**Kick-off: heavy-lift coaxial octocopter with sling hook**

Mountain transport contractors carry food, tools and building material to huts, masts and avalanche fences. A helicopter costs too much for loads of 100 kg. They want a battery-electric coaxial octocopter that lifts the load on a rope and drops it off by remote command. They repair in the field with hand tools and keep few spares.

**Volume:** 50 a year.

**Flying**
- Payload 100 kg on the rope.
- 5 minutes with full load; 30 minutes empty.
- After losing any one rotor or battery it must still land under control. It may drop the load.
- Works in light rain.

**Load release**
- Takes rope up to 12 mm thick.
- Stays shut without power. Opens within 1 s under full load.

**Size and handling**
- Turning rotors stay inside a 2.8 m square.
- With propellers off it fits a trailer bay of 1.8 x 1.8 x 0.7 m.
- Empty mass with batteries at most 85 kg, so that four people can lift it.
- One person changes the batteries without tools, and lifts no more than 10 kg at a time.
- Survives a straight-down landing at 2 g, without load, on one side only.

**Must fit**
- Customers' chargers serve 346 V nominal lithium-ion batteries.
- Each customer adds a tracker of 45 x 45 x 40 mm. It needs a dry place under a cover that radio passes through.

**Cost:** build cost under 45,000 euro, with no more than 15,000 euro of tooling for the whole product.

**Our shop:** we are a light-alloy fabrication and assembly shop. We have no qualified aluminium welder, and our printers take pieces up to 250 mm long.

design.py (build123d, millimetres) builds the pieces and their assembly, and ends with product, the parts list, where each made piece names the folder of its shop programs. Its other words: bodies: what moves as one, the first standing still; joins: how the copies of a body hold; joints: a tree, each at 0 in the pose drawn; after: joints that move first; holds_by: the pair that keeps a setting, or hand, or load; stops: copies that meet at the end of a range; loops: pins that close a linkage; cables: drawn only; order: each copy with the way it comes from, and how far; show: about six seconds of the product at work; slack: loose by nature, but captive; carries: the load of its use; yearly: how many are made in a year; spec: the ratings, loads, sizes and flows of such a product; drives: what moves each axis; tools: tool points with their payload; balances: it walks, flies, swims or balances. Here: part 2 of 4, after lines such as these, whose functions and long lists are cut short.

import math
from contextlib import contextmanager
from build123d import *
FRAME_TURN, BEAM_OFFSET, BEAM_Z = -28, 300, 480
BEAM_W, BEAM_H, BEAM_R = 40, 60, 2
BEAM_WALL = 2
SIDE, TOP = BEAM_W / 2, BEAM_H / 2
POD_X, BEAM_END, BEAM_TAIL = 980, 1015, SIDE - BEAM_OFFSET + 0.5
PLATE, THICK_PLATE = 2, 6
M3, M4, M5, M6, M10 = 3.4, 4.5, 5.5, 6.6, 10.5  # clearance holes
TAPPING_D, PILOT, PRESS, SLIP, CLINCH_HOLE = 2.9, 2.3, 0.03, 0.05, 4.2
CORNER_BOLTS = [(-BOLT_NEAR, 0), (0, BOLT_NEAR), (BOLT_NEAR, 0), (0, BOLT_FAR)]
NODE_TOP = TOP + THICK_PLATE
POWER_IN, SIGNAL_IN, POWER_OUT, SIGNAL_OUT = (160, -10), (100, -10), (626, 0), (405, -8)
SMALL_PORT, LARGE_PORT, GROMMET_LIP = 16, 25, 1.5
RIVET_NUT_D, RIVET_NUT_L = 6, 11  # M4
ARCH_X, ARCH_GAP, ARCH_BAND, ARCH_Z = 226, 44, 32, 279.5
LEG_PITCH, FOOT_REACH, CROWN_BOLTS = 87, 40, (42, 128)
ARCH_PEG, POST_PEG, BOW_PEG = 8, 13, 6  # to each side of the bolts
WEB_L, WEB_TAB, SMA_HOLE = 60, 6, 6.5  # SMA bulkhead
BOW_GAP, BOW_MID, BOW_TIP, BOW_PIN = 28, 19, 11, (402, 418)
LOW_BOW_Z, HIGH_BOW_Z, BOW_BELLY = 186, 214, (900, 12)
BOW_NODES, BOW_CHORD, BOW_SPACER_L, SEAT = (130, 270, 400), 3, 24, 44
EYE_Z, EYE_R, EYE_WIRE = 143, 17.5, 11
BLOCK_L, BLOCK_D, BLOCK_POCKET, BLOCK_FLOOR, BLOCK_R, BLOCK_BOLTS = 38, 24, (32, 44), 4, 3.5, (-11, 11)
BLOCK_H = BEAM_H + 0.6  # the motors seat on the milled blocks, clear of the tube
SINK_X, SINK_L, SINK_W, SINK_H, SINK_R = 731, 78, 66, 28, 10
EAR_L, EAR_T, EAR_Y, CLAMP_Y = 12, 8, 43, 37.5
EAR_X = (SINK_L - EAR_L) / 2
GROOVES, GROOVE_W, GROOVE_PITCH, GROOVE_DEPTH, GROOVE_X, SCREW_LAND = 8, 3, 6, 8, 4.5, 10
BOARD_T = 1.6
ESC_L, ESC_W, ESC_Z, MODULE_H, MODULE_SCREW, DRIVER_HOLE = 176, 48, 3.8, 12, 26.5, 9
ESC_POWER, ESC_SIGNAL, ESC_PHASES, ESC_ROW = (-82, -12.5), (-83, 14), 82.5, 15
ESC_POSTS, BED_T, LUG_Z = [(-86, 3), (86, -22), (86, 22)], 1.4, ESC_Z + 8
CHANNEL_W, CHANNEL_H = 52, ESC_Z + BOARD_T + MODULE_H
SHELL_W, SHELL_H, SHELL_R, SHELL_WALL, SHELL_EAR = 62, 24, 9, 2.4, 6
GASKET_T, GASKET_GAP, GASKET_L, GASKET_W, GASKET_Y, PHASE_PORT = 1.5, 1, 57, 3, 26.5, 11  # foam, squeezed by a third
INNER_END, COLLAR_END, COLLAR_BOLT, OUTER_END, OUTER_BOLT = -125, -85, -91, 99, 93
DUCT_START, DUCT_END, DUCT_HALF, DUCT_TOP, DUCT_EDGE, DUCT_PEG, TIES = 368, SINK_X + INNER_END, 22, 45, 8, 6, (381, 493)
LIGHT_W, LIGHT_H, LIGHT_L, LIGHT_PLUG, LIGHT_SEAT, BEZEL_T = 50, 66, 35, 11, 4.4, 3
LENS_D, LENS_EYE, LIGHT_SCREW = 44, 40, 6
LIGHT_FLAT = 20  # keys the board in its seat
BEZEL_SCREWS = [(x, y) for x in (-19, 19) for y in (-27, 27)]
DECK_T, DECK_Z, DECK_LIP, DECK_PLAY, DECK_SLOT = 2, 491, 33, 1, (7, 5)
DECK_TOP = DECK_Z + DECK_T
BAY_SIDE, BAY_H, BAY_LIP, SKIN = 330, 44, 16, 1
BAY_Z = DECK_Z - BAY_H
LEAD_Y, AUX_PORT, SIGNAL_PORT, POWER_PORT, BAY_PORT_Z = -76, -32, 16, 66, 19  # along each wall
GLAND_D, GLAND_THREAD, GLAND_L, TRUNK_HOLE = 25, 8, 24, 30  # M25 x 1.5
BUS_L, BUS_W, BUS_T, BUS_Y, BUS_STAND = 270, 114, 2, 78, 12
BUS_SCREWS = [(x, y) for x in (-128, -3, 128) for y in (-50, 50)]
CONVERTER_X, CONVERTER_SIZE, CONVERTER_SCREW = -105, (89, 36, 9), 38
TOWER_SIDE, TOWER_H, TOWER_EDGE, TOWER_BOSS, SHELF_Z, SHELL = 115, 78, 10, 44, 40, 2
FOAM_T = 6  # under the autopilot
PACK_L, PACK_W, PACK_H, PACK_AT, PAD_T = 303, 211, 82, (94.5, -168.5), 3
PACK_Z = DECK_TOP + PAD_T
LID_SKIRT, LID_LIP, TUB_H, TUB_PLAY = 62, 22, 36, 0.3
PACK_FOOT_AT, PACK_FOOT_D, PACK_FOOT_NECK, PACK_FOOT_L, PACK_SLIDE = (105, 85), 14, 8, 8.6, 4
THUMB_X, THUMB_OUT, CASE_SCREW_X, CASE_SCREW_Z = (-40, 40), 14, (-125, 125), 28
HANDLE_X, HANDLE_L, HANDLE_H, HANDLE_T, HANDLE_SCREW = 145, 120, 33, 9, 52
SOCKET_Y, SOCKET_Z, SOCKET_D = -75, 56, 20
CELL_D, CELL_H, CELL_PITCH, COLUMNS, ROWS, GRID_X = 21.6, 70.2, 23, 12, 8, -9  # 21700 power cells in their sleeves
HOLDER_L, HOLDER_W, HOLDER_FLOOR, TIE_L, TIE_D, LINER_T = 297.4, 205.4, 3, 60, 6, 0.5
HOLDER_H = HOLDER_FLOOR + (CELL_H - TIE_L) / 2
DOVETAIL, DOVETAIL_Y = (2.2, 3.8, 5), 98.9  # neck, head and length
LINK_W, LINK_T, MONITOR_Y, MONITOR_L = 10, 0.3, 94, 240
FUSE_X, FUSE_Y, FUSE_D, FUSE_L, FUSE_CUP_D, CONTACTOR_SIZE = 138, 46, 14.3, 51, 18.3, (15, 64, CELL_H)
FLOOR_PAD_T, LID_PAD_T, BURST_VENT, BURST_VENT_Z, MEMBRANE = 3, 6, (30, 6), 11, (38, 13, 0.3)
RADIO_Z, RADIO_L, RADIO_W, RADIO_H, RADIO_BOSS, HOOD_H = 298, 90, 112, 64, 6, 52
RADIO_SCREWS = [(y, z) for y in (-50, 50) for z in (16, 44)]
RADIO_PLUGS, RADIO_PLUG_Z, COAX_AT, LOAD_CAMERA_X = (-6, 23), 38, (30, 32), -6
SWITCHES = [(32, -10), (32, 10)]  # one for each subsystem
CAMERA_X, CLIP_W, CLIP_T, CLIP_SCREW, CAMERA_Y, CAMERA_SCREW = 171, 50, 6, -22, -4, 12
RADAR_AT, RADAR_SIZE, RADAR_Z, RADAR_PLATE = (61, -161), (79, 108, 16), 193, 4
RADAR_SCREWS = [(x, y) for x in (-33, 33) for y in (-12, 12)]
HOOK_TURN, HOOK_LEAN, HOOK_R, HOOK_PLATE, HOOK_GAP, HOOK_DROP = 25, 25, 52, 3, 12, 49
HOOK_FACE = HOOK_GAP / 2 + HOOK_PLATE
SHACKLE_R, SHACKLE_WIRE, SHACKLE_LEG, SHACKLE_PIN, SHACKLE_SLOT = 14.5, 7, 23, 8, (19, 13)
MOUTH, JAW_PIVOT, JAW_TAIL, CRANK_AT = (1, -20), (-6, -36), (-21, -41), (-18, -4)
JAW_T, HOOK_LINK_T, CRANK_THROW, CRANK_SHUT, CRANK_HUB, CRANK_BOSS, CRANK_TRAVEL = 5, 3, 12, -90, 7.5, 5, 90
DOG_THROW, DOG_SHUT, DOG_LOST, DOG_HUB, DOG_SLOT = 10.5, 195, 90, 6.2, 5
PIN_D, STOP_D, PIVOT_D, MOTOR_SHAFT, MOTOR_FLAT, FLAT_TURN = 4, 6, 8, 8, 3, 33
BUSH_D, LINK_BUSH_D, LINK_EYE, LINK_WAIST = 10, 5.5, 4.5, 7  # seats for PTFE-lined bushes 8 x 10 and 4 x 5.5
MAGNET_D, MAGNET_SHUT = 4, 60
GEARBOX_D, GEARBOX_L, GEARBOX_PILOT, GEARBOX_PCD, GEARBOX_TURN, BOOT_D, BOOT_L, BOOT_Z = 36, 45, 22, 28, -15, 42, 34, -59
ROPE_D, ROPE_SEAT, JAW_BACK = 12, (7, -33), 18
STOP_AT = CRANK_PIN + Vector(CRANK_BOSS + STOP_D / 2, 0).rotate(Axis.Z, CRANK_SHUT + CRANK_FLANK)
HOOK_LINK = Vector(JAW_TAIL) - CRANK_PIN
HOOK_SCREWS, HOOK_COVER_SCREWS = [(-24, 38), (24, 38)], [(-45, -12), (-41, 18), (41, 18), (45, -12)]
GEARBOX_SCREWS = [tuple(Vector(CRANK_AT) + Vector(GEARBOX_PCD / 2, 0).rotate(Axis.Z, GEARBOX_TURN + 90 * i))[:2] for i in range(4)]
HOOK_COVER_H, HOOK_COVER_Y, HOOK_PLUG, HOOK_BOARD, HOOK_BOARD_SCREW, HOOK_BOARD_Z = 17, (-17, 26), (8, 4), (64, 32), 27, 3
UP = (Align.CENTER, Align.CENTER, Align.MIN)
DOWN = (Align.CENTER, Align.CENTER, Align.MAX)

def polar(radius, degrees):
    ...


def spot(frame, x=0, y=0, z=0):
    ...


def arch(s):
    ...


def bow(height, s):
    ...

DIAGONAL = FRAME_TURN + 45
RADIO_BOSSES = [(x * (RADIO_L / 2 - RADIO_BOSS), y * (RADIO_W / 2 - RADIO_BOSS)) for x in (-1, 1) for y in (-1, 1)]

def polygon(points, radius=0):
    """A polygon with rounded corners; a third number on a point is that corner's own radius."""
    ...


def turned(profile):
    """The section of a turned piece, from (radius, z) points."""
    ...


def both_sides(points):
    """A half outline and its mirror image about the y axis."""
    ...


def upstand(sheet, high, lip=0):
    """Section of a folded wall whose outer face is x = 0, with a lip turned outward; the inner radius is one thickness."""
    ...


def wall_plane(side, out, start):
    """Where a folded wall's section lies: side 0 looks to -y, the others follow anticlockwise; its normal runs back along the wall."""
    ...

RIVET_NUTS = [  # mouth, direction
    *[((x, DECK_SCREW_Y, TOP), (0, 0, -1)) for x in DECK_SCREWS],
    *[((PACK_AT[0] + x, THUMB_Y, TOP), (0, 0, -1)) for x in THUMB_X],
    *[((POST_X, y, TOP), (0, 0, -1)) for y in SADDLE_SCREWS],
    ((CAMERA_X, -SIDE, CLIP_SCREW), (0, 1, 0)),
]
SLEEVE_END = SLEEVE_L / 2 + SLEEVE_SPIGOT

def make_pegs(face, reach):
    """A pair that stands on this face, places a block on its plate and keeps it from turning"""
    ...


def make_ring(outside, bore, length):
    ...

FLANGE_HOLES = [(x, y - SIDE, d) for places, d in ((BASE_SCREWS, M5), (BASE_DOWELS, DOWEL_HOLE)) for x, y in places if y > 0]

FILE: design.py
def make_motor_block():
    """One on each side of the beam's end; both motors are dowelled to its flanges and screwed on from its pocket."""
    with BuildPart() as block:
        with BuildSketch():
            RectangleRounded(BLOCK_L, BLOCK_H, 2)
            with Locations([(0, y) for y in BLOCK_BOLTS]):
                Circle(M5 / 2, mode=Mode.SUBTRACT)
        extrude(amount=BLOCK_D)
        with BuildSketch(Plane.XY.offset(BLOCK_FLOOR)):
            RectangleRounded(*BLOCK_POCKET, BLOCK_R)
        extrude(amount=BLOCK_D, mode=Mode.SUBTRACT)
        for x, z, d in FLANGE_HOLES:
            with Locations(Plane.XZ * Pos(x, z)):
                Cylinder(d / 2, BLOCK_H, mode=Mode.SUBTRACT)
    return block.part


# ---------------------------------------------------------------- speed controller

GROOVE_XS = [GROOVE_X + (i - (GROOVES - 1) / 2) * GROOVE_PITCH for i in range(GROOVES)]


def d_section(width, height, radius):
    return Plane.YZ * polygon(both_sides([(width / 2, 0), (width / 2, height, radius)]))


def sink_outline():
    with BuildSketch() as outline:
        Rectangle(SINK_L, SINK_W)
        with GridLocations(2 * EAR_X, 0, 2, 1):
            RectangleRounded(EAR_L, 2 * EAR_Y, 4)
        fillet([v for v in outline.vertices() if abs(v.X) < EAR_X and abs(v.Y) < SINK_W / 2 + 1], 3.5)
    return outline.face()


def make_heat_sink():
    """The upper ears pass their bolts and the lower ones are tapped, so two sinks clamp the beam between them."""
    with BuildPart() as sink:
        extrude(d_section(SINK_W, SINK_H, SINK_R), amount=SINK_L / 2, both=True)
        extrude(sink_outline(), amount=EAR_T)
        Box(SINK_L, CHANNEL_W, CHANNEL_H, align=UP, mode=Mode.SUBTRACT)
        with BuildSketch(Plane.XY.offset(SINK_H)):
            with Locations([(x, 0) for x in GROOVE_XS[:-1]]):
                Rectangle(GROOVE_W, SINK_W)
            with Locations([(GROOVE_XS[-1], way * (SINK_W + SCREW_LAND) / 2) for way in (1, -1)]):  # the last groove stops at the module's screw
                SlotOverall(SINK_W, GROOVE_W, rotation=90)
        extrude(amount=-GROOVE_DEPTH, mode=Mode.SUBTRACT)
        with Locations([(x, CLAMP_Y) for x in (-EAR_X, EAR_X)]):
            Hole(M4 / 2)
        with Locations([(x, -CLAMP_Y) for x in (-EAR_X, EAR_X)] + [(x, 0) for x in (-MODULE_SCREW, MODULE_SCREW)]):
            Hole(4 / 2)
    return sink.part


def make_power_module():
    """Six-MOSFET bridge in an Easy 1B case; z = 0 lies on the board"""
    with BuildPart() as module:
        Box(45, 33.8, MODULE_H, align=UP)
        with BuildSketch(Plane.XY.offset(MODULE_H)):
            RectangleRounded(62.8, 16, 3)
            with GridLocations(2 * MODULE_SCREW, 0, 2, 1):
                Circle(M4 / 2, mode=Mode.SUBTRACT)
        extrude(amount=-1.5)
    return module.part


ESC_WIRES = [(ESC_POWER[0], ESC_POWER[1] + y) for y in (6, -6)] + [(ESC_PHASES, i * ESC_ROW) for i in (-1, 0, 1)]  # M3 screw terminals


def make_controller_board():
    """The two holes let a key reach the power module's screws"""
    with BuildPart() as board:
        with BuildSketch():
            RectangleRounded(ESC_L, ESC_W, 2)
            with GridLocations(2 * MODULE_SCREW, 0, 2, 1):
                Circle(DRIVER_HOLE / 2, mode=Mode.SUBTRACT)
        extrude(amount=BOARD_T)
    return board.part


def make_controller_bed():
    """Insulates the board's pins from the beam, and backs each terminal and each of the covers' posts"""
    with BuildPart() as bed:
        with BuildSketch():
            RectangleRounded(ESC_L + 2, 2 * GASKET_Y - GASKET_W - 0.4, 3)
        extrude(amount=BED_T)
        with BuildSketch():
            with Locations([*ESC_WIRES, *ESC_POSTS, ESC_SIGNAL]):
                Circle(2)
        extrude(amount=ESC_Z)
    return bed.part


def gasket_places(way):
    return [(way * (SINK_L + GASKET_L) / 2, y) for y in (-GASKET_Y, GASKET_Y)]


def make_cover_gasket():
    """Seals a cover's edge on the flat of the beam"""
    with BuildPart() as gasket:
        Box(GASKET_L, GASKET_W, GASKET_T, align=UP)
    return gasket.part


def finish_cover(shell, way):
    """Adds the posts that hold the board down and the ledges that press the gaskets."""
    with BuildPart() as cover:
        add(shell)
        with Locations([(x, y, ESC_Z + BOARD_T) for x, y in ESC_POSTS if x * way > 0]):
            Box(4, 3.5, SHELL_H - ESC_Z - BOARD_T - 1, align=UP)
        with Locations([(x, y + math.copysign(1, y)) for x, y in gasket_places(way)]):
            Box(GASKET_L, GASKET_W + 2, GASKET_GAP + SHELL_WALL, align=UP)
        with Locations(gasket_places(way)):
            Box(GASKET_L + 0.4, GASKET_W + 0.4, GASKET_GAP, align=UP, mode=Mode.SUBTRACT)
    return cover.part


def make_shell(end):
    """A cover from the sink's end to end, open toward the beam; it goes straight on once the terminals are wired."""
    way = math.copysign(1, end)
    start = way * SINK_L / 2
    with BuildPart() as shell:
        extrude(Pos(start, 0) * d_section(SHELL_W, SHELL_H, SHELL_R), amount=end - start)
        extrude(Pos(start + way * SHELL_WALL, 0) * d_section(SHELL_W - 2 * SHELL_WALL, SHELL_H - SHELL_WALL, SHELL_R - SHELL_WALL), amount=end - start - 2 * way * SHELL_WALL, mode=Mode.SUBTRACT)
        with Locations((start, 0, 0)):
            Box(4 * SHELL_WALL, CHANNEL_W, CHANNEL_H, align=UP, mode=Mode.SUBTRACT)
    return shell.part


def make_outer_cover():
    shell = make_shell(OUTER_END)
    with BuildPart() as cover:
        with BuildSketch():
            with Locations((OUTER_BOLT, 0)):
                RectangleRounded(EAR_L, 2 * EAR_Y, 4)
                Rectangle(EAR_L, SHELL_W - 1, mode=Mode.SUBTRACT)
                with GridLocations(0, 2 * CLAMP_Y, 1, 2):
                    Circle(M4 / 2, mode=Mode.SUBTRACT)
        extrude(amount=SHELL_EAR)
        add(shell)
        with Locations(Plane.YZ * Pos(0, LUG_Z, OUTER_END)):
            Cylinder(PHASE_PORT / 2, 4 * SHELL_WALL, mode=Mode.SUBTRACT)
    return finish_cover(cover.part, 1)


def make_inner_cover():
    """Its collar wraps half the beam and leads the signal cable from the duct to the board."""
    shell, mid = make_shell(COLLAR_END - 4), -SIDE + 0.2
    collar = lambda inset: Plane.YZ * polygon(both_sides([(DUCT_TOP - inset, mid - inset), (DUCT_TOP - inset, 6 - inset / 3, 4), (SHELL_W / 2 - inset / 2, SHELL_H - inset, 4)]))
    with BuildPart() as cover:
        extrude(Pos(INNER_END, 0) * collar(0), amount=COLLAR_END - INNER_END)
        add(shell)
        extrude(Pos(INNER_END + SHELL_WALL, 0) * collar(SHELL_WALL), amount=COLLAR_BOLT - 9 - INNER_END - SHELL_WALL, mode=Mode.SUBTRACT)
        extrude(Pos(COLLAR_BOLT - 10, 0) * d_section(SHELL_W - 2 * SHELL_WALL, SHELL_H - SHELL_WALL, SHELL_R - SHELL_WALL), amount=24, mode=Mode.SUBTRACT)
        Box(-2 * INNER_END, BEAM_H + 0.6, BEAM_W, align=DOWN, mode=Mode.SUBTRACT)
        with Locations((INNER_END, 0, -3)):
            Box(4 * SHELL_WALL, 2 * (DUCT_TOP - 3), BEAM_W, align=DOWN, mode=Mode.SUBTRACT)
        with Locations([(COLLAR_BOLT, y, SHELL_EAR) for y in (-CLAMP_Y, CLAMP_Y)]):
            Hole(M4 / 2)
        with Locations([(COLLAR_BOLT, way * (SHELL_W / 2 + 10.5), SHELL_EAR) for way in (1, -1)]):
            Box(14, 20, SHELL_H, align=UP, mode=Mode.SUBTRACT)
    return finish_cover(cover.part, -1)


STRAP_RUNGS = (-EAR_X, EAR_X, OUTER_BOLT)


def make_strap():
    """Lies on the beam between the ears of both controllers; z = 0 is the beam's face."""
    high = EAR_Y - TOP
    with BuildPart() as strap:
        with Locations([(x, 0) for x in STRAP_RUNGS]):
            Box(EAR_L - 2, BEAM_W - 0.2, high, align=UP)
        with Locations([((STRAP_RUNGS[0] + STRAP_RUNGS[-1]) / 2, y, high) for y in (-8, 8)]):
            Box(STRAP_RUNGS[-1] - STRAP_RUNGS[0], 6, 3, align=DOWN)
        with Locations([Plane.XZ * Pos(x, CLAMP_Y - TOP) for x in STRAP_RUNGS]):
            Cylinder(M4 / 2, BEAM_W, mode=Mode.SUBTRACT)
    return strap.part


def make_duct():
    """Covers the signal cable on the arm; x = 0 is its closed nose."""
    length = DUCT_END - DUCT_START
    with BuildPart() as duct:
        extrude(Plane.YZ * polygon(both_sides([(DUCT_HALF, TOP - 3), (DUCT_HALF, DUCT_TOP - DUCT_EDGE), (DUCT_HALF - DUCT_EDGE, DUCT_TOP)])), amount=length)
        extrude(Plane.XZ * polygon([(0, TOP + 6), (9, DUCT_TOP), (0, DUCT_TOP)]), amount=DUCT_HALF, both=True, mode=Mode.SUBTRACT)
        extrude(Plane.YZ.offset(11) * polygon(both_sides([(SIDE - 2, TOP), (SIDE - 2, DUCT_TOP - 7), (SIDE - 7, DUCT_TOP - 2)])), amount=length, mode=Mode.SUBTRACT)
        with Locations((0, 0, TOP)):
            Box(2 * length, BEAM_W + 0.6, BEAM_H, align=DOWN, mode=Mode.SUBTRACT)
        with Locations((DUCT_PEG, 0, TOP)):
            Cylinder(M5 / 2 - 0.2, 3, align=DOWN)
    return duct.part


def make_cable_tie():
    loop = lambda out: Plane.YZ * polygon(both_sides([(DUCT_HALF - DUCT_EDGE + out / 2, -DUCT_TOP - out), (DUCT_HALF + out, DUCT_EDGE - DUCT_TOP - out / 2),
                                                      (DUCT_HALF + out, DUCT_TOP - DUCT_EDGE + out / 2), (DUCT_HALF - DUCT_EDGE + out / 2, DUCT_TOP + out)]))
    with BuildPart() as tie:
        extrude(loop(1.2), amount=2, both=True)
        with Locations((0, -DUCT_HALF - 2.5, -TOP - 3)):
            Box(6, 5, 6)
        extrude(loop(0), amount=4, both=True, mode=Mode.SUBTRACT)
    return tie.part


# ---------------------------------------------------------------- navigation light


def make_light_holder():
    """Plugs the beam's end; x across, y up, z outward."""
    with BuildPart() as holder:
        with BuildSketch():
            RectangleRounded(BEAM_W - 2 * BEAM_WALL - 0.6, BEAM_H - 2 * BEAM_WALL - 0.6, 2)
        extrude(amount=-LIGHT_PLUG)
        chamfer(holder.faces().sort_by(Axis.Z)[0].edges(), 1)
        extrude(Plane.YZ * polygon(both_sides([(TOP - 0.5, 0), (TOP - 0.5, 11), (LIGHT_H / 2, 15), (LIGHT_H / 2, LIGHT_L)])), amount=LIGHT_W / 2, both=True)
        with BuildSketch(Plane.YZ):
            with Locations((0, (LIGHT_SEAT + BOARD_T + LIGHT_L - 3) / 2)):
                RectangleRounded(LENS_D + 2, LIGHT_L - 3 - LIGHT_SEAT - BOARD_T, 11)
        extrude(amount=LIGHT_W, both=True, mode=Mode.SUBTRACT)
        with Locations((0, 0, LIGHT_L)):
            Hole(LENS_D / 2 + 0.3, LIGHT_L - LIGHT_SEAT)
            with Locations(BEZEL_SCREWS):
                Hole(PILOT / 2, 10)
        with Locations((0, -LIGHT_FLAT - 0.2, LIGHT_SEAT)):
            Box(LENS_D / 2, 3, 1.2, align=(Align.CENTER, Align.MAX, Align.MIN))
        Cylinder(7, 2 * LIGHT_L, mode=Mode.SUBTRACT)
        with Locations(Plane.YZ * Pos(0, -LIGHT_SCREW)):
            Cylinder(PILOT / 2, BEAM_W, mode=Mode.SUBTRACT)
    return holder.part


def make_light_board():
    with BuildPart() as board:
        with BuildSketch():
            Circle(LENS_D / 2)
            split(bisect_by=Plane.XZ.offset(LIGHT_FLAT), keep=Keep.BOTTOM)
        extrude(amount=BOARD_T)
    return board.part


def make_lens():
    """A cup whose rim holds the light board down."""
    barrel = LIGHT_L - LIGHT_SEAT - BOARD_T
    with BuildPart() as lens:
        with BuildSketch(Plane.XZ):
            with BuildLine():
                eye = LENS_EYE / 2 - 0.3
                Polyline((0, barrel + 3), (eye - 2, barrel - 2), (LENS_D / 2 - 2, barrel - 4), (LENS_D / 2 - 2, 0), (LENS_D / 2, 0), (LENS_D / 2, barrel), (eye, barrel), (eye, barrel + BEZEL_T))
                TangentArc((0, barrel + BEZEL_T + 3), (eye, barrel + BEZEL_T), tangent=(1, 0))
                Line((0, barrel + BEZEL_T + 3), (0, barrel + 3))
            make_face()
        revolve(axis=Axis.Z)
    return lens.part


def make_bezel():
    with BuildPart() as bezel:
        with BuildSketch():
            RectangleRounded(LIGHT_W, LIGHT_H, 3)
            Circle(LENS_EYE / 2, mode=Mode.SUBTRACT)
            with Locations(BEZEL_SCREWS):
                Circle(M3 / 2, mode=Mode.SUBTRACT)
        extrude(amount=BEZEL_T)
    return bezel.part


# ---------------------------------------------------------------- battery pack

CELL_XS = [GRID_X + (i - (COLUMNS - 1) / 2) * CELL_PITCH for i in range(COLUMNS)]
CELL_YS = [(j - (ROWS - 1) / 2) * CELL_PITCH for j in range(ROWS)]
STRING = [(x, y) for j, y in enumerate(CELL_YS) for x in CELL_XS[::-(-1) ** j]]  # the series order: both ends face the socket's wall, in opposite corners
STACK_TIES = [(x + CELL_PITCH / 2, y) for x in CELL_XS[2::6] for y in (-2 * CELL_PITCH, 2 * CELL_PITCH)]
TUB_L, TUB_W = PACK_L - 2 * (SKIN + TUB_PLAY), PACK_W - 2 * (SKIN + TUB_PLAY)
FUSE_SEAT = (CELL_H - FUSE_L) / 2 - 0.1
LID_DROP = PACK_Z + PACK_H - (BEAM_Z + TOP + DECK_T)


def make_pan(length, width, walls):
    """A folded box of thin sheet; walls: (height, lip) for each side. The walls reach out to close the corners."""
    with BuildPart() as pan:
        Box(length - 4 * SKIN, width - 4 * SKIN, SKIN, align=UP)
        for side, (high, lip) in enumerate(walls):
            run, out = ((length, width / 2), (width, length / 2))[side % 2]
            extrude(wall_plane(side, out, run / 2 - 2 * SKIN) * upstand(SKIN, high, lip), amount=run - 4 * SKIN)
            with Locations(Rot(0, 0, 90 * side) * Pos(0, SKIN / 2 - out, 4 * SKIN)):
                Box(run - 2 * SKIN - 0.4, SKIN, high - (8 if lip else 4) * SKIN, align=UP)
    return pan.part


def make_pack_tub():
    """Hangs down between the beams"""
    pan = make_pan(TUB_L, TUB_W, [(TUB_H, 0)] * 4)
    with BuildPart() as tub:
        add(pan)
        with Locations([Plane.XZ * Pos(x, CASE_SCREW_Z) for x in CASE_SCREW_X]):
            Cylinder(CLINCH_HOLE / 2, PACK_W, mode=Mode.SUBTRACT)  # M3 clinch nuts
        with Locations(PACK_FOOT_AT):
            Hole(4 / 2)  # M4 clinch stud
        with BuildSketch(Plane.YZ.offset(TUB_L / 2)):
            with Locations((SOCKET_Y, BURST_VENT_Z)):
                SlotOverall(*BURST_VENT)
        extrude(amount=-SKIN, mode=Mode.SUBTRACT)
    return tub.part


FOOT_GRIP = PAD_T + DECK_T + 0.6
PACK_FOOT_PROFILE = [(PACK_FOOT_NECK / 2 - 0.3, 0), (PACK_FOOT_NECK / 2, 0.3), (PACK_FOOT_NECK / 2, FOOT_GRIP), (PACK_FOOT_D / 2 - 0.8, FOOT_GRIP),
                     (PACK_FOOT_D / 2, FOOT_GRIP + 0.8), (PACK_FOOT_D / 2, PACK_FOOT_L)]


def make_pack_foot():
    """Slides under the deck in its keyhole and holds the pack's inner side down"""
    with BuildPart() as foot:
        revolve(turned([(4 / 2, 0), *PACK_FOOT_PROFILE, (4 / 2, PACK_FOOT_L)]), Axis.Z)
    return foot.part


def make_pack_lid():
    """Drawn open side up, as it is folded; its lip lies on the deck's."""
    pan = make_pan(PACK_L, PACK_W, [(LID_SKIRT, 0), (LID_SKIRT, 0), (LID_DROP, LID_LIP), (LID_SKIRT, 0)])
    with BuildPart() as lid:
        add(pan)
        with Locations([Plane.XZ * Pos(x, PACK_H - CASE_SCREW_Z) for x in CASE_SCREW_X]):
            Cylinder(M3 / 2, PACK_W + 2, mode=Mode.SUBTRACT)
        with Locations(Plane.YZ * Pos(-SOCKET_Y, PACK_H - SOCKET_Z, PACK_L / 2)):
            Cylinder(SOCKET_D / 2 + 0.2, 4 * SKIN, mode=Mode.SUBTRACT)
        with GridLocations(2 * HANDLE_X, 2 * HANDLE_SCREW, 2, 2):
            Hole(M4 / 2)
        with Locations([(x, PACK_W / 2 + THUMB_OUT) for x in THUMB_X]):
            Hole(M4 / 2 + 0.25)
    return lid.part


def make_handle():
    with BuildPart() as handle:
        with BuildSketch():
            add(polygon(both_sides([(HANDLE_L / 2, 0), (HANDLE_L / 2, HANDLE_H, 9)])))
            add(polygon(both_sides([(HANDLE_L / 2 - 13, 4, 2), (HANDLE_L / 2 - 8, HANDLE_H - 8, 4)])), mode=Mode.SUBTRACT)
        extrude(amount=HANDLE_T / 2, both=True)
        with Locations([Plane.XZ * Pos(x, 0) for x in (-HANDLE_SCREW, HANDLE_SCREW)]):
            Cylinder(5 / 2, 9, align=DOWN, mode=Mode.SUBTRACT)  # M4 heat-set inserts
    return handle.part


def link_lanes(width, end):
    """The way that the links take, to and fro along the rows; its two ends stop at x = end."""
    turns = [p for i, p in enumerate(STRING) if i % COLUMNS in (0, COLUMNS - 1)]
    turns = [(end, CELL_YS[0]), *turns[1:-1], (end, CELL_YS[-1])]
    with BuildSketch() as lanes:
        for (x0, y0), (x1, y1) in zip(turns, turns[1:]):
            with Locations(((x0 + x1) / 2, (y0 + y1) / 2)):
                Rectangle(abs(x1 - x0) + width, abs(y1 - y0) + width)
    return lanes.face()


def make_cell_holder(end):
    """Two dovetailed halves below the cells and two, turned over, above them; a rib stands between each two rows of links"""
    with BuildPart() as holder:
        with BuildSketch():
            RectangleRounded(HOLDER_L, HOLDER_W, 4)
            with Locations([(HOLDER_L / 2, way * SOCKET_Y) for way in (1, -1)]):
                RectangleRounded(36, 36, 3, mode=Mode.SUBTRACT)
            with Locations([(x, way * HOLDER_W / 2) for x in CASE_SCREW_X for way in (1, -1)]):
                RectangleRounded(9, 5, 1, mode=Mode.SUBTRACT)
        extrude(amount=HOLDER_H)
        with Locations([(x, y, HOLDER_H) for x, y in STRING]):
            CounterSinkHole(CELL_D / 2 + 0.1, CELL_D / 2 + 0.45, HOLDER_H - HOLDER_FLOOR, 40)  # a push fit
        with BuildSketch(Plane.XY.offset(HOLDER_FLOOR)):
            with Locations([(FUSE_X, way * FUSE_Y) for way in (1, -1)]):
                Circle(FUSE_CUP_D / 2 + 0.25)
            with Locations((FUSE_X, 0)):
                Rectangle(CONTACTOR_SIZE[0] + 0.5, CONTACTOR_SIZE[1] + 0.5)
            with Locations([(GRID_X, way * MONITOR_Y) for way in (1, -1)]):
                Rectangle(MONITOR_L + 1, BOARD_T + 0.5)
        extrude(amount=HOLDER_H, mode=Mode.SUBTRACT)
        extrude(link_lanes(LINK_W + 1, FUSE_X), amount=HOLDER_FLOOR + 0.3, dir=(0, 0, 1), mode=Mode.SUBTRACT)
        with Locations([Plane((x, y, 0), z_dir=(0, 0, -1)) for x, y in STACK_TIES]):
            CounterSinkHole(M3 / 2, 3.36, counter_sink_angle=90)
        with BuildSketch():
            with Locations((CELL_XS[COLUMNS // 2], 0)):
                Rectangle(HOLDER_L, 2 * HOLDER_W, align=(Align.MIN, Align.CENTER))
            with Locations([(CELL_XS[COLUMNS // 2], way * DOVETAIL_Y) for way in (1, -1)]):
                Polygon((0, -DOVETAIL[0] / 2), (0, DOVETAIL[0] / 2), (-DOVETAIL[2], DOVETAIL[1] / 2), (-DOVETAIL[2], -DOVETAIL[1] / 2), align=None)
            if end < 0:
                offset(amount=0.2, kind=Kind.INTERSECTION)
        extrude(amount=HOLDER_H, mode=Mode.INTERSECT if end > 0 else Mode.SUBTRACT)
    return holder.part


def make_stack_tie():
    """Nylon pillar between the two holders, which lets the stack be lifted as one."""
    with BuildPart() as tie:
        Cylinder(TIE_D / 2, TIE_L)
        with Locations([(0, 0, way * TIE_L / 2) for way in (1, -1)]):
            Hole(3 / 2, 8)
    return tie.part


def make_gap_pad(thickness, end):
    """Soft, tacky, heat-conducting silicone: it covers the links, leads the cells' heat into the case and holds the stack"""
    with BuildPart() as pad:
        extrude(link_lanes(LINK_W + 0.6, end), amount=thickness, dir=(0, 0, 1))
    return pad.part


def make_floor_pad():
    return make_gap_pad(FLOOR_PAD_T, CELL_XS[-1])


def make_lid_pad():
    """It leaves the first and the last cell to their braids."""
    return make_gap_pad(LID_PAD_T, CELL_XS[-2])


def make_fuse_cup():
    """One on each of the fuse's caps makes it as long as a cell"""
    with BuildPart() as cup:
        Cylinder(FUSE_CUP_D / 2, FUSE_SEAT + 6, align=UP)
        with Locations((0, 0, FUSE_SEAT + 6)):
            Hole(FUSE_D / 2 + 0.25, 6)
    return cup.part


def make_liner():
    """Insulates the links from the case"""
    return make_pad(2 * HANDLE_X - 9, HOLDER_W - 2, LINER_T)


def make_pad(length, width, thickness):
    with BuildPart() as pad:
        with BuildSketch():
            RectangleRounded(length, width, 3)
        extrude(amount=thickness)
    return pad.part


def make_pack_pad():
    """The pack stands on two of these"""
    return make_pad(190, 14, PAD_T)


def make_cell():
    """An aramid ring round the plus button covers the can's shoulder."""
    top = CELL_H / 2
    with BuildPart() as cell:
        revolve(turned([(0, -top), (CELL_D / 2, -top), (CELL_D / 2, top), (6, top), (6, top - 0.3), (5, top - 0.3), (5, top), (0, top)]), Axis.Z)
    return cell.part


def make_cell_link():
    """3 mm2 of copper, 0.13 milliohm, laser-welded to the cells' cans; the strip's own 3 um of nickel is left out"""
    with BuildPart() as link:
        with BuildSketch():
            SlotCenterToCenter(CELL_PITCH, LINK_W)
        extrude(amount=LINK_T)
    return link.part


def make_monitor():
    """Bought cell monitor with eight 12-cell chips and their plugs"""
    with BuildPart() as monitor:
        Box(MONITOR_L, CELL_H, BOARD_T)
        with Locations((0, -8, BOARD_T / 2)), GridLocations(26, 0, 8, 1):
            Box(13, 8, 2, align=UP)
        with Locations((0, 14, BOARD_T / 2)), GridLocations(26, 0, 8, 1):
            Box(20, 6, 3.5, align=UP)
    return monitor.part


def make_fuse():
    with BuildPart() as fuse:
        Cylinder(FUSE_D / 2 - 0.5, FUSE_L)
        with Locations([(0, 0, way * (FUSE_L / 2 - 6)) for way in (1, -1)]):
            Cylinder(FUSE_D / 2, 12)
    return fuse.part


SOCKET_H, SOCKET_THREAD, SOCKET_TAIL, SOCKET_TAIL_D, SOCKET_RIBS, PLUG_D, PLUG_H = 24, 10, 18, 16, 12, 18, 38


def make_pack_socket():
    """Keyed panel socket, M20 x 1.5, with a ribbed coupling ring; its two terminal screws face the tub. z = 0 is the panel's face."""
    with BuildPart() as socket:
        revolve(turned([(0, -SOCKET_THREAD), (SOCKET_D / 2, -SOCKET_THREAD), (SOCKET_D / 2, 0), (14, 0), (14, 4), (12, 4), (12, 8), (13.5, 8), (13.5, SOCKET_H),
                        (PLUG_D / 2, SOCKET_H), (PLUG_D / 2, 8), (0, 8)]), Axis.Z)
        with BuildSketch(Plane.XY.offset(8)):
            with PolarLocations(13.5, SOCKET_RIBS):
                RectangleRounded(2.4, 3, 0.6)
        extrude(amount=SOCKET_H - 9)
        Cylinder(SOCKET_TAIL_D / 2, SOCKET_TAIL, align=DOWN)
        with Locations([Plane.XZ * Pos(x, 4 - SOCKET_TAIL, SOCKET_TAIL_D / 2) for x in (-3.5, 3.5)]):
            Hole(2, 4)
    return socket.part


def make_pack_plug():
    """Right-angled; z = 0 is its shoulder and the lead leaves along x."""
    with BuildPart() as plug:
        Cylinder(12, PLUG_H, align=UP)
        fillet(plug.edges().sort_by(Axis.Z)[-1], 5)
        Cylinder(PLUG_D / 2, SOCKET_H - 9, align=DOWN)
        with Locations(Plane.YZ * Pos(0, PLUG_H - 13)):
            Cylinder(8.5, 24, align=UP)
    return plug.part

# ---------------------------------------------------------------- avionics


def make_bus_board():
    """Joins two packs and feeds four controllers and the 24 V branches through their fuses"""
    with BuildPart() as board:
        with BuildSketch():
            RectangleRounded(BUS_L, BUS_W, 4)
            with Locations(BUS_SCREWS):
                Circle(3.2 / 2, mode=Mode.SUBTRACT)
        extrude(amount=BUS_T)
    return board.part


def make_unit(length, width, height, holes=(), d=3, depth=5):
    """The case of a bought unit, standing on z = 0, with its tapped holes in that face."""
    with BuildPart() as unit:
        with BuildSketch():
            RectangleRounded(length, width, min(4, width / 5))
        extrude(amount=height)
        chamfer(unit.faces().sort_by(Axis.Z)[-1].edges(), 1)
        if holes:
            with Locations(list(holes)):
                Cylinder(d / 2, depth, align=UP, mode=Mode.SUBTRACT)
    return unit.part


CAMERA_HOLES = [(0, y) for y in (-CAMERA_SCREW, CAMERA_SCREW)]
AUTOPILOT_SIZE, RADIO_SIZE = (84, 52, 20), (60, 26, 40)


def make_autopilot_foam():
    """Damps the autopilot's inertial sensors"""
    return make_pad(76, 46, FOAM_T)


def make_front_camera():
    """Hangs by z = 0 and looks along x."""
    case = make_unit(36, 52, 32, CAMERA_HOLES, depth=6)
    with BuildPart() as camera:
        add(case)
        with Locations(Plane.YZ * Pos(0, 18, 18)):
            Cylinder(12, 14, align=UP)
            with Locations((0, 0, 14)):
                Hole(9, 2)
    return camera.part


def make_load_camera():
    """Hangs by z = 0 and looks along z."""
    case = make_unit(44, 40, 18, CAMERA_HOLES, depth=6)
    with BuildPart() as camera:
        add(case)
        with Locations((0, 0, 18)):
            Cylinder(16, 16, align=UP)
            with Locations((0, 0, 16)):
                Hole(12, 2)
    return camera.part


CAMERA_SEAT = Pos(0, CAMERA_Y, -TOP - CLIP_T - 2) * Rot(0, 0, -FRAME_TURN - 90) * Rot(180, 0, 0)


def make_camera_clip():
    lip = TOP + DECK_T
    with BuildPart() as clip:
        extrude(Plane.YZ * polygon([(-SIDE - CLIP_T, -TOP - CLIP_T - 2, 2), (SIDE, -TOP - CLIP_T - 2), (SIDE, -TOP), (-SIDE, -TOP), (-SIDE, lip + 0.5), (-3, lip + 0.5), (-3, lip + 4),
                                    (-SIDE - CLIP_T, lip + 4, 2)]), amount=CLIP_W / 2, both=True)
        with Locations(Plane.XZ * Pos(0, CLIP_SCREW, SIDE + CLIP_T)):
            CounterBoreHole(M4 / 2, 4.5, 2, CLIP_T)
        with Locations([spot(CAMERA_SEAT, x, y, -4) for x, y in CAMERA_HOLES]):
            Hole(M3 / 2, 4)
            Cylinder(3.5, 2 * BEAM_H, align=UP, mode=Mode.SUBTRACT)
    return clip.part


RADAR_BOLT = Pos(-RADAR_AT[0], -RADAR_AT[1], -RADAR_Z) * Rot(0, 0, DIAGONAL - 90) * Plane.XZ.location * bow(HIGH_BOW_Z, BOW_NODES[0])


def make_radar_mount():
    """Its tongue takes the place of one spacer in the high bow."""
    (x, y, z), pegs = RADAR_BOLT.position, make_pegs(RADAR_BOLT * Pos(0, 0, -BOW_GAP / 2), BOW_PEG)
    with BuildPart() as mount:
        with BuildSketch():
            RectangleRounded(*RADAR_SIZE[:2], 4)
            with Locations(RADAR_SCREWS):
                Circle(M3 / 2, mode=Mode.SUBTRACT)
        extrude(amount=RADAR_PLATE)
        with Locations(Pos(x, y) * Rot(0, 0, DIAGONAL)):
            Box(BOW_GAP, BOW_SPACER_L, z + 9, align=UP)
        with Locations(RADAR_BOLT):
            Cylinder(M4 / 2, BOW_GAP + 2, mode=Mode.SUBTRACT)
        add(pegs)
    return mount.part


def make_radio_bracket():
    """Bolted to the rear arch; x across the aircraft, y up from the box's floor."""
    y, z, _ = arch(CROWN_BOLTS[0]).position
    with BuildPart() as bracket:
        with BuildSketch():
            add(polygon(both_sides([(y + 10, z - RADIO_Z - 10), (RADIO_W / 2 + 1, 0), (RADIO_W / 2 + 1, RADIO_H - 10)]), 4))
            with Locations((0, 28)):
                RectangleRounded(80, 32, 6, mode=Mode.SUBTRACT)
            with Locations([(way * y, z - RADIO_Z) for way in (1, -1)]):
                Circle(M4 / 2, mode=Mode.SUBTRACT)
            with Locations(RADIO_SCREWS):
                Circle(M3 / 2, mode=Mode.SUBTRACT)
        extrude(amount=PLATE)
    return bracket.part


def make_radio_box():
    with BuildPart() as box:
        with BuildSketch():
            RectangleRounded(RADIO_L, RADIO_W, 3)
        extrude(amount=RADIO_H)
        with BuildSketch(Plane.XY.offset(3)):
            Rectangle(RADIO_L - 2 * SHELL_WALL, RADIO_W - 2 * SHELL_WALL)
            with Locations(RADIO_BOSSES):
                RectangleRounded(2 * RADIO_BOSS, 2 * RADIO_BOSS, 2, mode=Mode.SUBTRACT)
        extrude(amount=RADIO_H, mode=Mode.SUBTRACT)
        with Locations([(x, y, RADIO_H) for x, y in RADIO_BOSSES]):
            Hole(PILOT / 2, 10)
        with Locations([Plane.YZ * Pos(y, z, RADIO_L / 2) for y, z in RADIO_SCREWS]):
            Hole(PILOT / 2, 10)
        with Locations([Plane.YZ * Pos(way * COAX_AT[0], COAX_AT[1], RADIO_L / 2) for way in (1, -1)]):
            Hole(SMA_HOLE / 2, SHELL_WALL)
        with Locations([Plane.XZ * Pos(x, RADIO_PLUG_Z, RADIO_W / 2) for x in RADIO_PLUGS]):
            Hole(6.1, SHELL_WALL)  # M12 panel sockets
        with Locations([(x + LOAD_CAMERA_X, y) for x, y in CAMERA_HOLES]):
            Hole(M3 / 2)
        with Locations((LOAD_CAMERA_X, 0), *SWITCHES):
            Hole(3.1)
    return box.part


def make_radio_hood():
    with BuildPart() as hood:
        with BuildSketch():
            RectangleRounded(RADIO_L, RADIO_W, 3)
            with Locations(RADIO_BOSSES):
                Circle(M3 / 2, mode=Mode.SUBTRACT)
        extrude(amount=3)
        for inset, mode in ((0, Mode.ADD), (SHELL, Mode.SUBTRACT)):
            with BuildSketch(Plane.XY.offset(0 if inset else 3)):
                RectangleRounded(RADIO_L - 2 - 2 * inset, RADIO_W - 22 - 2 * inset, 8 - inset)
            with BuildSketch(Plane.XY.offset(HOOD_H - inset)):
                RectangleRounded(56 - 2 * inset, 56 - 2 * inset, 8 - inset)
            loft(mode=mode)
    return hood.part


def make_angle_plug():
    """Sealed M12 socket with its right-angled plug; z = 0 is the panel's face and the cable leaves along y."""
    with BuildPart() as plug:
        Cylinder(6, 8, align=DOWN)
        Cylinder(7.5, 22, align=UP)
        fillet(plug.edges().sort_by(Axis.Z)[-1], 3)
        with Locations(Plane.XZ * Pos(0, 15)):
            Cone(3.5, 5.5, 28, align=DOWN)
    return plug.part


def make_antenna():
    """Whip on an SMA bulkhead; z = 0 is the panel's face."""
    with BuildPart() as antenna:
        revolve(turned([(0, -9), (3.175, -9), (3.175, 0), (5, 0), (5, 14), (6.5, 16), (6.5, 60), (3, 188), (2, 190), (0, 190)]), Axis.Z)
    return antenna.part


# ---------------------------------------------------------------- cargo hook


def hook_outline():
    """The disc with its mouth and the shackle's slot."""
    far = 2 * HOOK_R
    with BuildSketch() as outline:
        Circle(HOOK_R)
        add(polygon([(*MOUTH, 6), (far, MOUTH[1]), (far, -far), (MOUTH[0], -far)]), mode=Mode.SUBTRACT)
        fillet([v for v in outline.vertices() if math.hypot(v.X, v.Y) > HOOK_R - 0.1 and v.Y < -1], 3)
        with Locations((0, HOOK_DROP - 6.2 - SHACKLE_SLOT[1] / 2)):
            RectangleRounded(*SHACKLE_SLOT, 2.5, mode=Mode.SUBTRACT)
    return outline.face()


PLATE_BUSHES = [JAW_PIVOT, CRANK_AT]
FRONT_REAMED, BACK_REAMED = ([*((p, BUSH_D) for p in PLATE_BUSHES), (tuple(STOP_AT)[:2], STOP_D + fit)] for fit in (0.03, -PRESS))


def make_hook_plate(screw, reamed):
    """Both plates bear the gear motor's shaft in bushes, so that the toggle's thrust stays out of the gearbox."""
    with BuildPart() as plate:
        extrude(hook_outline(), amount=HOOK_PLATE)
        for centre, d in [*reamed, *((p, screw) for p in HOOK_SCREWS + HOOK_COVER_SCREWS)]:
            with Locations(centre):
                Hole(d / 2)
    return plate.part


def make_hook_front():
    return make_hook_plate(M3, FRONT_REAMED)


def make_hook_back():
    """Tapped for the housing's screws, and countersunk for the gear motor's."""
    plate = make_hook_plate(3, BACK_REAMED)
    with BuildPart() as back:
        add(plate)
        with Locations([(x, y, HOOK_PLATE) for x, y in GEARBOX_SCREWS]):
            CounterSinkHole(M3 / 2, 6.8 / 2, counter_sink_angle=90)
    return back.part


def make_motor_plate():
    """Takes the gear motor's 22 mm pilot and shuts the stop pin in"""
    with BuildPart() as plate:
        with BuildSketch():
            with Locations(CRANK_AT):
                Circle(GEARBOX_D / 2 + 1.5)
                Circle(GEARBOX_PILOT / 2 + 0.1, mode=Mode.SUBTRACT)
            with Locations(GEARBOX_SCREWS):
                Circle(M3 / 2, mode=Mode.SUBTRACT)
        extrude(amount=HOOK_PLATE)
    return plate.part


def make_hook_frame():
    far = 2 * HOOK_R
    with BuildPart() as frame:
        with BuildSketch():
            add(hook_outline())
            add(polygon([(-32, -far), (-32, -28, 6), (-37, -18, 6), (-37, 13, 8), (0, 13, 8), (6, MOUTH[1]), (6, -far)]), mode=Mode.SUBTRACT)
            with Locations((22, 4)):
                RectangleRounded(22, 26, 7, mode=Mode.SUBTRACT)
            with Locations(HOOK_SCREWS + HOOK_COVER_SCREWS):
                Circle(M3 / 2, mode=Mode.SUBTRACT)
        extrude(amount=HOOK_GAP / 2, both=True)
    return frame.part


def jaw_swing():
    """How far the jaw has dropped at the end of the crank's travel."""
    arm, reach = (p - Vector(JAW_PIVOT) for p in (Vector(JAW_TAIL), Vector(CRANK_AT) + polar(CRANK_THROW, CRANK_SHUT - CRANK_TRAVEL)))
    return arm.get_angle(reach) - math.degrees(math.acos((arm.length ** 2 + reach.length ** 2 - HOOK_LINK.length ** 2) / (2 * arm.length * reach.length)))


def make_jaw():
    """The rope seats at the foot of its ramp, close to the pivot, and slides off once the jaw has dropped; its back then meets the stop pin."""
    lug = Vector(JAW_PIVOT) + (STOP_AT - Vector(JAW_PIVOT)).rotate(Axis.Z, jaw_swing()) + polar(STOP_D / 2, JAW_BACK - 90)
    back = lambda x: (x, lug.Y + (x - lug.X) * math.tan(math.radians(JAW_BACK)), 1)
    with BuildPart() as jaw:
        with BuildSketch():
            add(polygon([(JAW_TAIL[0], JAW_TAIL[1] - 5), (22, -42, 14), (38, -24, 2), (34, -21, 1), (MOUTH[0], ROPE_SEAT[1] - 3, ROPE_D / 2), back(MOUTH[0]), back(lug.X - 4),
                         (JAW_TAIL[0] - 5, JAW_TAIL[1])]))
            with Locations(JAW_TAIL):
                Circle(5.5)
                Circle((PIN_D - PRESS) / 2, mode=Mode.SUBTRACT)
            with Locations(JAW_PIVOT):
                Circle(PIVOT_D / 2, mode=Mode.SUBTRACT)
        extrude(amount=JAW_T / 2, both=True)
    return jaw.part


def make_jaw_pivot():
    dowel = make_dowel(PIVOT_D, 2 * HOOK_FACE)
    with BuildPart() as pivot:
        add(dowel)
        with Locations((0, 0, HOOK_FACE)):
            Cylinder(PIVOT_D / 2 + 0.03, JAW_T)
    return pivot.part


def lever(hub, throw, boss):
    """A hub and, along x, an eye for a pressed pin."""
    flank, eye = math.degrees(math.acos((hub - boss) / throw)), Vector(throw, 0)
    with BuildSketch() as outline:
        Circle(hub)
        add(polygon([polar(hub, -flank), *(eye + polar(boss, way * flank) for way in (-1, 1)), polar(hub, flank)]))
        with Locations(eye):
            Circle(boss)
            Circle((PIN_D - PRESS) / 2, mode=Mode.SUBTRACT)
    return outline.face()


CRANK_MAGNET = polar(DOG_THROW, MAGNET_SHUT - CRANK_SHUT)  # tells the hook board that the toggle is past centre


def make_crank():
    """Turns freely on the motor's shaft. Once tripped under load it runs ahead of the dogs' pin in its slot, and spares the gearbox"""
    spare = math.degrees((DOG_SLOT - PIN_D) / 2 / DOG_THROW)
    arc = lambda *ends: Edge.make_three_point_arc(*(polar(DOG_THROW, angle - CRANK_SHUT) for angle in (ends[0], sum(ends) / 2, ends[1])))
    with BuildPart() as crank:
        with BuildSketch():
            add(lever(CRANK_HUB, CRANK_THROW, CRANK_BOSS))
            SlotArc(arc(MAGNET_SHUT, DOG_SHUT - spare), 2 * CRANK_BOSS)
            SlotArc(arc(DOG_SHUT - DOG_LOST + spare, DOG_SHUT - spare), DOG_SLOT, mode=Mode.SUBTRACT)
            Circle(BUSH_D / 2, mode=Mode.SUBTRACT)
            with Locations(CRANK_MAGNET):
                Circle(MAGNET_D / 2 + SLIP, mode=Mode.SUBTRACT)
        extrude(amount=JAW_T / 2, both=True)
    return crank.part


def make_dog():
    """A pair on the gear motor's 8 mm D shaft carries the pin that trips the crank and shuts it again"""
    with BuildPart() as dog:
        with BuildSketch():
            add(lever(DOG_HUB, DOG_THROW, PIN_D))
            add(d_shaft(0.1), mode=Mode.SUBTRACT)
        extrude(amount=HOOK_LINK_T / 2, both=True)
    return dog.part


def d_shaft(play):
    """The flat is turned so that it never faces the toggle's thrust."""
    with BuildSketch() as section:
        Circle(MOTOR_SHAFT / 2 + play)
        split(bisect_by=Plane(polar(MOTOR_FLAT + play, FLAT_TURN), z_dir=polar(1, FLAT_TURN)), keep=Keep.BOTTOM)
    return section.face()


def make_hook_link():
    """A pair holds the jaw shut, just past the crank's dead centre"""
    with BuildPart() as link:
        with BuildSketch():
            Rectangle(HOOK_LINK.length, LINK_WAIST)
            with GridLocations(HOOK_LINK.length, 0, 2, 1):
                Circle(LINK_EYE)
                Circle(LINK_BUSH_D / 2, mode=Mode.SUBTRACT)
        extrude(amount=HOOK_LINK_T / 2, both=True)
    return link.part


def make_bush(seat, shaft, length):
    return make_ring(seat + PRESS, shaft + SLIP, length)


def make_gear_motor():
    """In the hook's own x and y; z = 0 is its mounting face."""
    with BuildPart() as motor:
        with Locations(CRANK_AT):
            Cylinder(GEARBOX_D / 2, GEARBOX_L, align=DOWN)
            Cylinder(GEARBOX_D / 2 - 0.5, 6 - BOOT_Z, align=DOWN)
            Cylinder(GEARBOX_PILOT / 2, 2, align=UP)
            Cylinder(MOTOR_SHAFT / 2 + 0.05, 20, mode=Mode.SUBTRACT)
        with Locations(GEARBOX_SCREWS):
            Hole(3 / 2, 7)
    return motor.part


def make_motor_boot():
    """The gear motor's sealed encoder cap."""
    with BuildPart() as boot:
        Cylinder(BOOT_D / 2, BOOT_L, align=DOWN)
        fillet(boot.edges().sort_by(Axis.Z)[0], 8)
        Hole(GEARBOX_D / 2 - 0.5, 6)
    return boot.part


def make_motor_shaft():
    with BuildPart() as shaft:
        extrude(d_shaft(0), amount=2 * HOOK_FACE + HOOK_PLATE)
        Cylinder(MOTOR_SHAFT / 2, 10, align=DOWN)
    return shaft.part


HOOK_BOARD_AT = (0, sum(HOOK_COVER_Y) / 2)


def make_hook_cover():
    low, high = HOOK_COVER_Y
    with BuildPart() as cover:
        with BuildSketch() as plan:
            Circle(HOOK_R - 1)
            with Locations(HOOK_BOARD_AT):
                Rectangle(2 * HOOK_R, high - low, mode=Mode.INTERSECT)
            fillet(plan.vertices(), 4)
        extrude(amount=HOOK_COVER_H)
        chamfer(cover.faces().sort_by(Axis.Z)[-1].edges(), 1.5)
        with BuildSketch():
            with Locations(HOOK_BOARD_AT):
                RectangleRounded(HOOK_BOARD[0] + 8, high - low - 2 * SHELL_WALL, 3)
        extrude(amount=HOOK_COVER_H - SHELL_WALL, mode=Mode.SUBTRACT)
        with Locations((*HOOK_BOARD_AT, HOOK_BOARD_Z + BOARD_T)), GridLocations(2 * HOOK_BOARD_SCREW, 0, 2, 1):
            Cylinder(3.5, HOOK_COVER_H - SHELL_WALL - HOOK_BOARD_Z - BOARD_T, align=UP)
            Cylinder(PILOT / 2, 9.6, align=UP, mode=Mode.SUBTRACT)
        with Locations(HOOK_COVER_SCREWS):
            Hole(M3 / 2)
        with Locations(HOOK_PLUG):
            Hole(6.1)  # M12 panel socket
        with Locations(Plane.XZ * Pos(-14, 8, -high)):
            Cylinder(2.5, 3 * SHELL_WALL, mode=Mode.SUBTRACT)
    return cover.part


def make_hook_board():
    with BuildPart() as board:
        with BuildSketch():
            RectangleRounded(*HOOK_BOARD, 2)
            with GridLocations(2 * HOOK_BOARD_SCREW, 0, 2, 1):
                Circle(3.2 / 2, mode=Mode.SUBTRACT)
        extrude(amount=BOARD_T)
    return board.part


# ---------------------------------------------------------------- standard parts

CAP_HEADS = {3: (5.5, 2.5), 4: (7, 3), 5: (8.5, 4), 6: (10, 5)}  # across, key
BUTTON_HEADS = {3: (5.7, 1.65, 2), 4: (7.6, 2.2, 2.5), 5: (9.5, 2.75, 3)}  # across, high, key
LOCK_NUTS = {4: (7, 3.2, 5), 5: (8, 4.7, 6.2), 6: (10, 5.2, 7), 10: (16, 8.4, 11.4)}  # flats, hexagon, overall


def make_screw(d, length, head, key=0):
    """head: its outline from the bearing face up."""
    with BuildPart() as screw:
        revolve(turned([(0, -length), (0.4 * d, -length), (d / 2, 0.1 * d - length), *head, (0, head[-1][1])]), Axis.Z)
        if key:
            with BuildSketch(Plane.XY.offset(head[-1][1])):
                RegularPolygon(key / 2, 6, major_radius=False)
            extrude(amount=-0.4 * d, mode=Mode.SUBTRACT)
    return screw.part


def make_cap_screw(d, length):
    across, key = CAP_HEADS[d]
    return make_screw(d, length, [(d / 2, 0), (across / 2, 0), (across / 2, 0.9 * d), (0.45 * across, d)], key)


def make_button_screw(d, length):
    across, high, key = BUTTON_HEADS[d]
    return make_screw(d, length, [(d / 2, 0), (across / 2, 0), (across / 2, 0.2 * high), (0.42 * across, 0.65 * high), (0.24 * across, high)], key)


def make_flat_screw(length):
    return make_screw(3, length, [(1.5, -1.86), (3.36, 0)], 2)


def make_thumb_screw():
    return make_screw(4, 12, [(2, 0), (6, 0), (6, 3), (5.5, 3.5)])


def make_tapping_screw(length):
    with BuildPart() as screw:
        revolve(turned([(0, -length), (0.3, -length), (TAPPING_D / 2, 2.3 - length), (TAPPING_D / 2, 0), (2.75, 0), (2.75, 1.4), (1.8, 2.4), (0, 2.4)]), Axis.Z)
        with Locations((0, 0, 2.4)):
            Box(3, 0.7, 1.2, align=DOWN, mode=Mode.SUBTRACT)
            Box(0.7, 3, 1.2, align=DOWN, mode=Mode.SUBTRACT)
    return screw.part


def make_nut(d, flats, high, overall=0):
    with BuildPart() as nut:
        with BuildSketch():
            RegularPolygon(flats / 2, 6, major_radius=False)
        extrude(amount=high)
        if overall:
            Cylinder(0.45 * flats, overall, align=UP)
        Hole(d / 2)
    return nut.part


def make_lock_nut(d):
    return make_nut(d, *LOCK_NUTS[d])


def make_clinch_nut():
    with BuildPart() as nut:
        revolve(turned([(1.5, -0.9), (2.1, -0.9), (2.1, 0), (3.15, 0), (3.15, 1.5), (1.5, 1.5)]), Axis.Z)
    return nut.part


def make_clinch_stud():
    with BuildPart() as stud:
        Cylinder(4 / 2, 8, align=UP)
        chamfer(stud.edges().sort_by(Axis.Z)[-1], 0.45)
    return stud.part


def make_rivet_nut():
    """z = 0 is its flush head; the bulge behind the wall is left off"""
    with BuildPart() as nut:
        Cylinder(RIVET_NUT_D / 2, RIVET_NUT_L, align=DOWN)
        CounterBoreHole(4 / 2, M4 / 2, 3)
    return nut.part


def make_grommet(hole, panel):
    """z = 0 is the panel's outer face."""
    r, lip = hole / 2, GROMMET_LIP
    with BuildPart() as grommet:
        revolve(turned([(r - lip, lip, 0.5), (r + lip, lip, 0.5), (r + lip, 0), (r, 0), (r, -panel), (r + 0.8, -panel), (r, -panel - lip), (r - lip, -panel - lip, 0.5)]), Axis.Z)
    return grommet.part


def make_arming_switch():
    """Sealed toggle switch with an M6 x 0.75 bush; z = 0 is the panel's face"""
    with BuildPart() as switch:
        with Locations((0, 0, -3)):
            Box(13, 8, 10, align=DOWN)
            Box(10, 0.8, 15, align=DOWN)
            Cylinder(3, 8, align=UP)
        Cone(1.2, 1.6, 15, align=UP)
    return switch.part


GLANDS = {  # its place along a wall, the walls that have it, and its ways: x, y and the cable's diameter
    "Lead gland": (LEAD_Y, range(4), [(0, 0, 12)]),
    "Power gland": (POWER_PORT, range(4), [(0, 4, 7), (0, -4, 7)]),
    "Signal gland": (SIGNAL_PORT, range(4), [(2.5, 3.5, 4), (2.5, -3.5, 4), (-4, 0, 3)]),
    "Accessory gland": (AUX_PORT, range(3), [(0, 0, 5)]),
    "Radio gland": (AUX_PORT, [3], [(0, 3.5, 5), (0, -3.5, 5)]),
}


def make_gland(piece):
    """M25 x 1.5; lugs and plugs pass its bore before the slit insert closes on the cables. z = 0 is the panel's face."""
    with BuildPart() as gland:
        with BuildSketch():
            RegularPolygon(29 / 2, 6, major_radius=False)
        extrude(amount=5)
        revolve(turned([(0, -GLAND_THREAD), (GLAND_D / 2, -GLAND_THREAD), (GLAND_D / 2, 0), (13.5, 0), (13.5, GLAND_L, 4), (0, GLAND_L)]), Axis.Z)
        for x, y, d in GLANDS[piece][2]:
            with Locations((x, y)):
                Hole(d / 2 + 0.1)
    return gland.part


def make_dowel(d, length):
    with BuildPart() as dowel:
        Cylinder(d / 2, length, align=UP)
        chamfer(dowel.edges().filter_by(GeomType.CIRCLE), d / 10)
    return dowel.part


def make_insert():
    with BuildPart() as insert:
        Cylinder(2.5, 6, align=DOWN)
        Hole(2)
    return insert.part


# ---------------------------------------------------------------- places and order of assembly

at, joins, bodies, open_steps = {}, [], {"frame": []}, [[]]
OVER = Rot(180, 0, 0)
OUT, BACK = (0, 0, 1), (0, 0, -1)


def aim(frame, way):
    """A direction of that frame, seen in the aircraft's."""
    return [round(v, 5) + 0 for v in (spot(frame, *way) - frame.position).normalized()]


def enter(piece, places, body="frame"):
    """Adds copies of a piece to a body, and gives their names."""
    first = len(at.setdefault(piece, []))
    at[piece] += places
    names = [f"{piece}-{first + i + 1}" for i in range(len(places))]
    bodies.setdefault(body, []).extend(names)
    return names


def put(piece, places, travel=10, way=OUT, body="frame", **words):
    """Fits copies, each from its own way; those that come from one side share a step."""
    places = places if isinstance(places, list) else [places]
    names, steps = enter(piece, places, body), {}
    for name, place in zip(names, places):
        steps.setdefault(tuple(aim(place, way)), []).append(name)
    open_steps[-1] += [{"put": some, "from": list(side), "travel": travel, **words} for side, some in steps.items()]
    return names


def way_out(frame, *moves):
    return {"path": [spot(frame, *move) - frame.position for move in moves]}


@contextmanager
def group(name, frame, travel, way=OUT, first=()):
    """What is put inside is built aside, and then fitted as one; the moves in first free it before it is drawn out."""
    open_steps.append([])
    yield
    steps = open_steps.pop()
    moves = way_out(frame, *first, travel * Vector(way)) if first else {"from": aim(frame, way), "travel": travel}
    open_steps[-1] += [{"group": name, "steps": steps}, {"put": ["@" + name], **moves}]


def join(how, these, those):
    """Joins copies in pairs, or all of these to a single one."""
    joins.extend([a, b, how] for a, b in zip(these, those * len(these) if len(those) == 1 else those))


def spread(frames, points, z=0):
    """The points of a pattern at height z on each frame."""
    return [frame * Pos(Vector(p) + Vector(0, 0, z)) for frame in (frames if isinstance(frames, list) else [frames]) for p in points]


def bolt(screw, nut, places, grip):
    """Screws whose heads bear at places, with lock nuts grip further down."""
    put(screw, places, grip + 16)
    put(nut, [place * Pos(0, 0, -grip) * OVER for place in places], 16)


ARMS = [Rot(0, 0, FRAME_TURN + 90 * k) for k in range(4)]
BEAMS = [arm * Pos(0, -BEAM_OFFSET, BEAM_Z) for arm in ARMS]
CORNERS = [beam * Pos(BEAM_OFFSET, 0) for beam in BEAMS]
UNITS = [beam * turn for beam in BEAMS for turn in (Pos(), OVER)]  # the lower drive is the upper one, turned over about the beam
SIDES = [unit * Pos(SINK_X, -SIDE) * Rot(90, 0, 0) for unit in UNITS]
MOTORS = [unit * Pos(POD_X, 0, BLOCK_H / 2) for unit in UNITS]
ROTORS = [f"{arm} {level}" for arm in ("front right", "front left", "rear left", "rear right") for level in ("upper", "lower")]
SPINS = [(-1) ** (i // 2 + i % 2) for i in range(8)]  # 1: anticlockwise from above
PACKS = [arm * Pos(*PACK_AT, PACK_Z) for arm in ARMS]
BUSES = [arm * Pos(0, -BUS_Y, DECK_TOP - BUS_STAND) * OVER for arm in ARMS[::2]]  # of the upper and the lower rotors; they face the hatch
CONVERTERS = [arm * Pos(CONVERTER_X, 0, DECK_Z) * OVER for arm in ARMS[::2]]
ARCHES = [Pos(x, 0) * Plane.YZ.location for x in (ARCH_X, -ARCH_X)]
LOW_BOW, HIGH_BOW = (Rot(0, 0, DIAGONAL - turn) * Plane.XZ.location for turn in (0, 90))
HALVES = (Pos(), Rot(0, 180, 0))
DECK, BAY, TOWER = ARMS[0] * Pos(0, 0, DECK_Z), ARMS[0] * Pos(0, 0, BAY_Z), ARMS[0] * Pos(0, 0, DECK_TOP)
RADIO = Pos(-ARCH_X - ARCH_GAP / 2 - 2 * PLATE - RADIO_L / 2, 0, RADIO_Z)
CAMERA = BEAMS[1] * Pos(CAMERA_X, 0)
RADAR = Pos(*RADAR_AT, RADAR_Z)
SHACKLE = Pos(0, 0, EYE_Z - EYE_R + EYE_WIRE / 2 + SHACKLE_PIN / 2 - SHACKLE_LEG) * Rot(0, 0, HOOK_TURN)
HOOK = SHACKLE * Rot(90 - HOOK_LEAN, 0, 0) * Pos(0, -HOOK_DROP)


def both_halves(frame, places):
    """Places on one half of an arch or bow, and their mirror images."""
    return [frame * Pos(way * p.position.X, p.position.Y) * Rot(0, 0, way * p.orientation.Z) for way in (1, -1) for p in places]


# Frame
put("Packer", [corner * Pos(0, 0, -NODE_TOP) for corner in CORNERS])
for k, beam in enumerate(BEAMS):
    with group(f"beam {k + 1}", beam, BEAM_H + 5):
        tube = put("Beam", beam)
        join("crimp", put("Rivet nut", [beam * Plane(mouth, z_dir=way).location * OVER for mouth, way in RIVET_NUTS], RIVET_NUT_L + 2), tube)
        ports = [beam * Pos(x, way * SIDE, z) * Rot(-90 * way, 0, 0) for (x, z), way in ((POWER_IN, 1), (SIGNAL_IN, 1), (POWER_OUT, 1), (POWER_OUT, -1))]
        join("snap", put("Frame grommet", ports) + put("Duct grommet", [beam * Pos(*SIGNAL_OUT, TOP), beam * Pos(*SIGNAL_OUT, -TOP) * OVER]), tube)
put("Sleeve", spread(CORNERS, CORNER_BOLTS), 2 * SLEEVE_END)
put("Packer", [corner * Pos(0, 0, TOP) for corner in CORNERS])
put("Corner cover", CORNERS, 20, (0, -1, 0))
put("Corner filler", CORNERS, 20, (1, 1, 0))
put("Gusset", [corner * Pos(0, 0, NODE_TOP) for corner in CORNERS])
put("Gusset", [corner * Pos(0, 0, -NODE_TOP - PLATE) for corner in CORNERS], way=BACK)
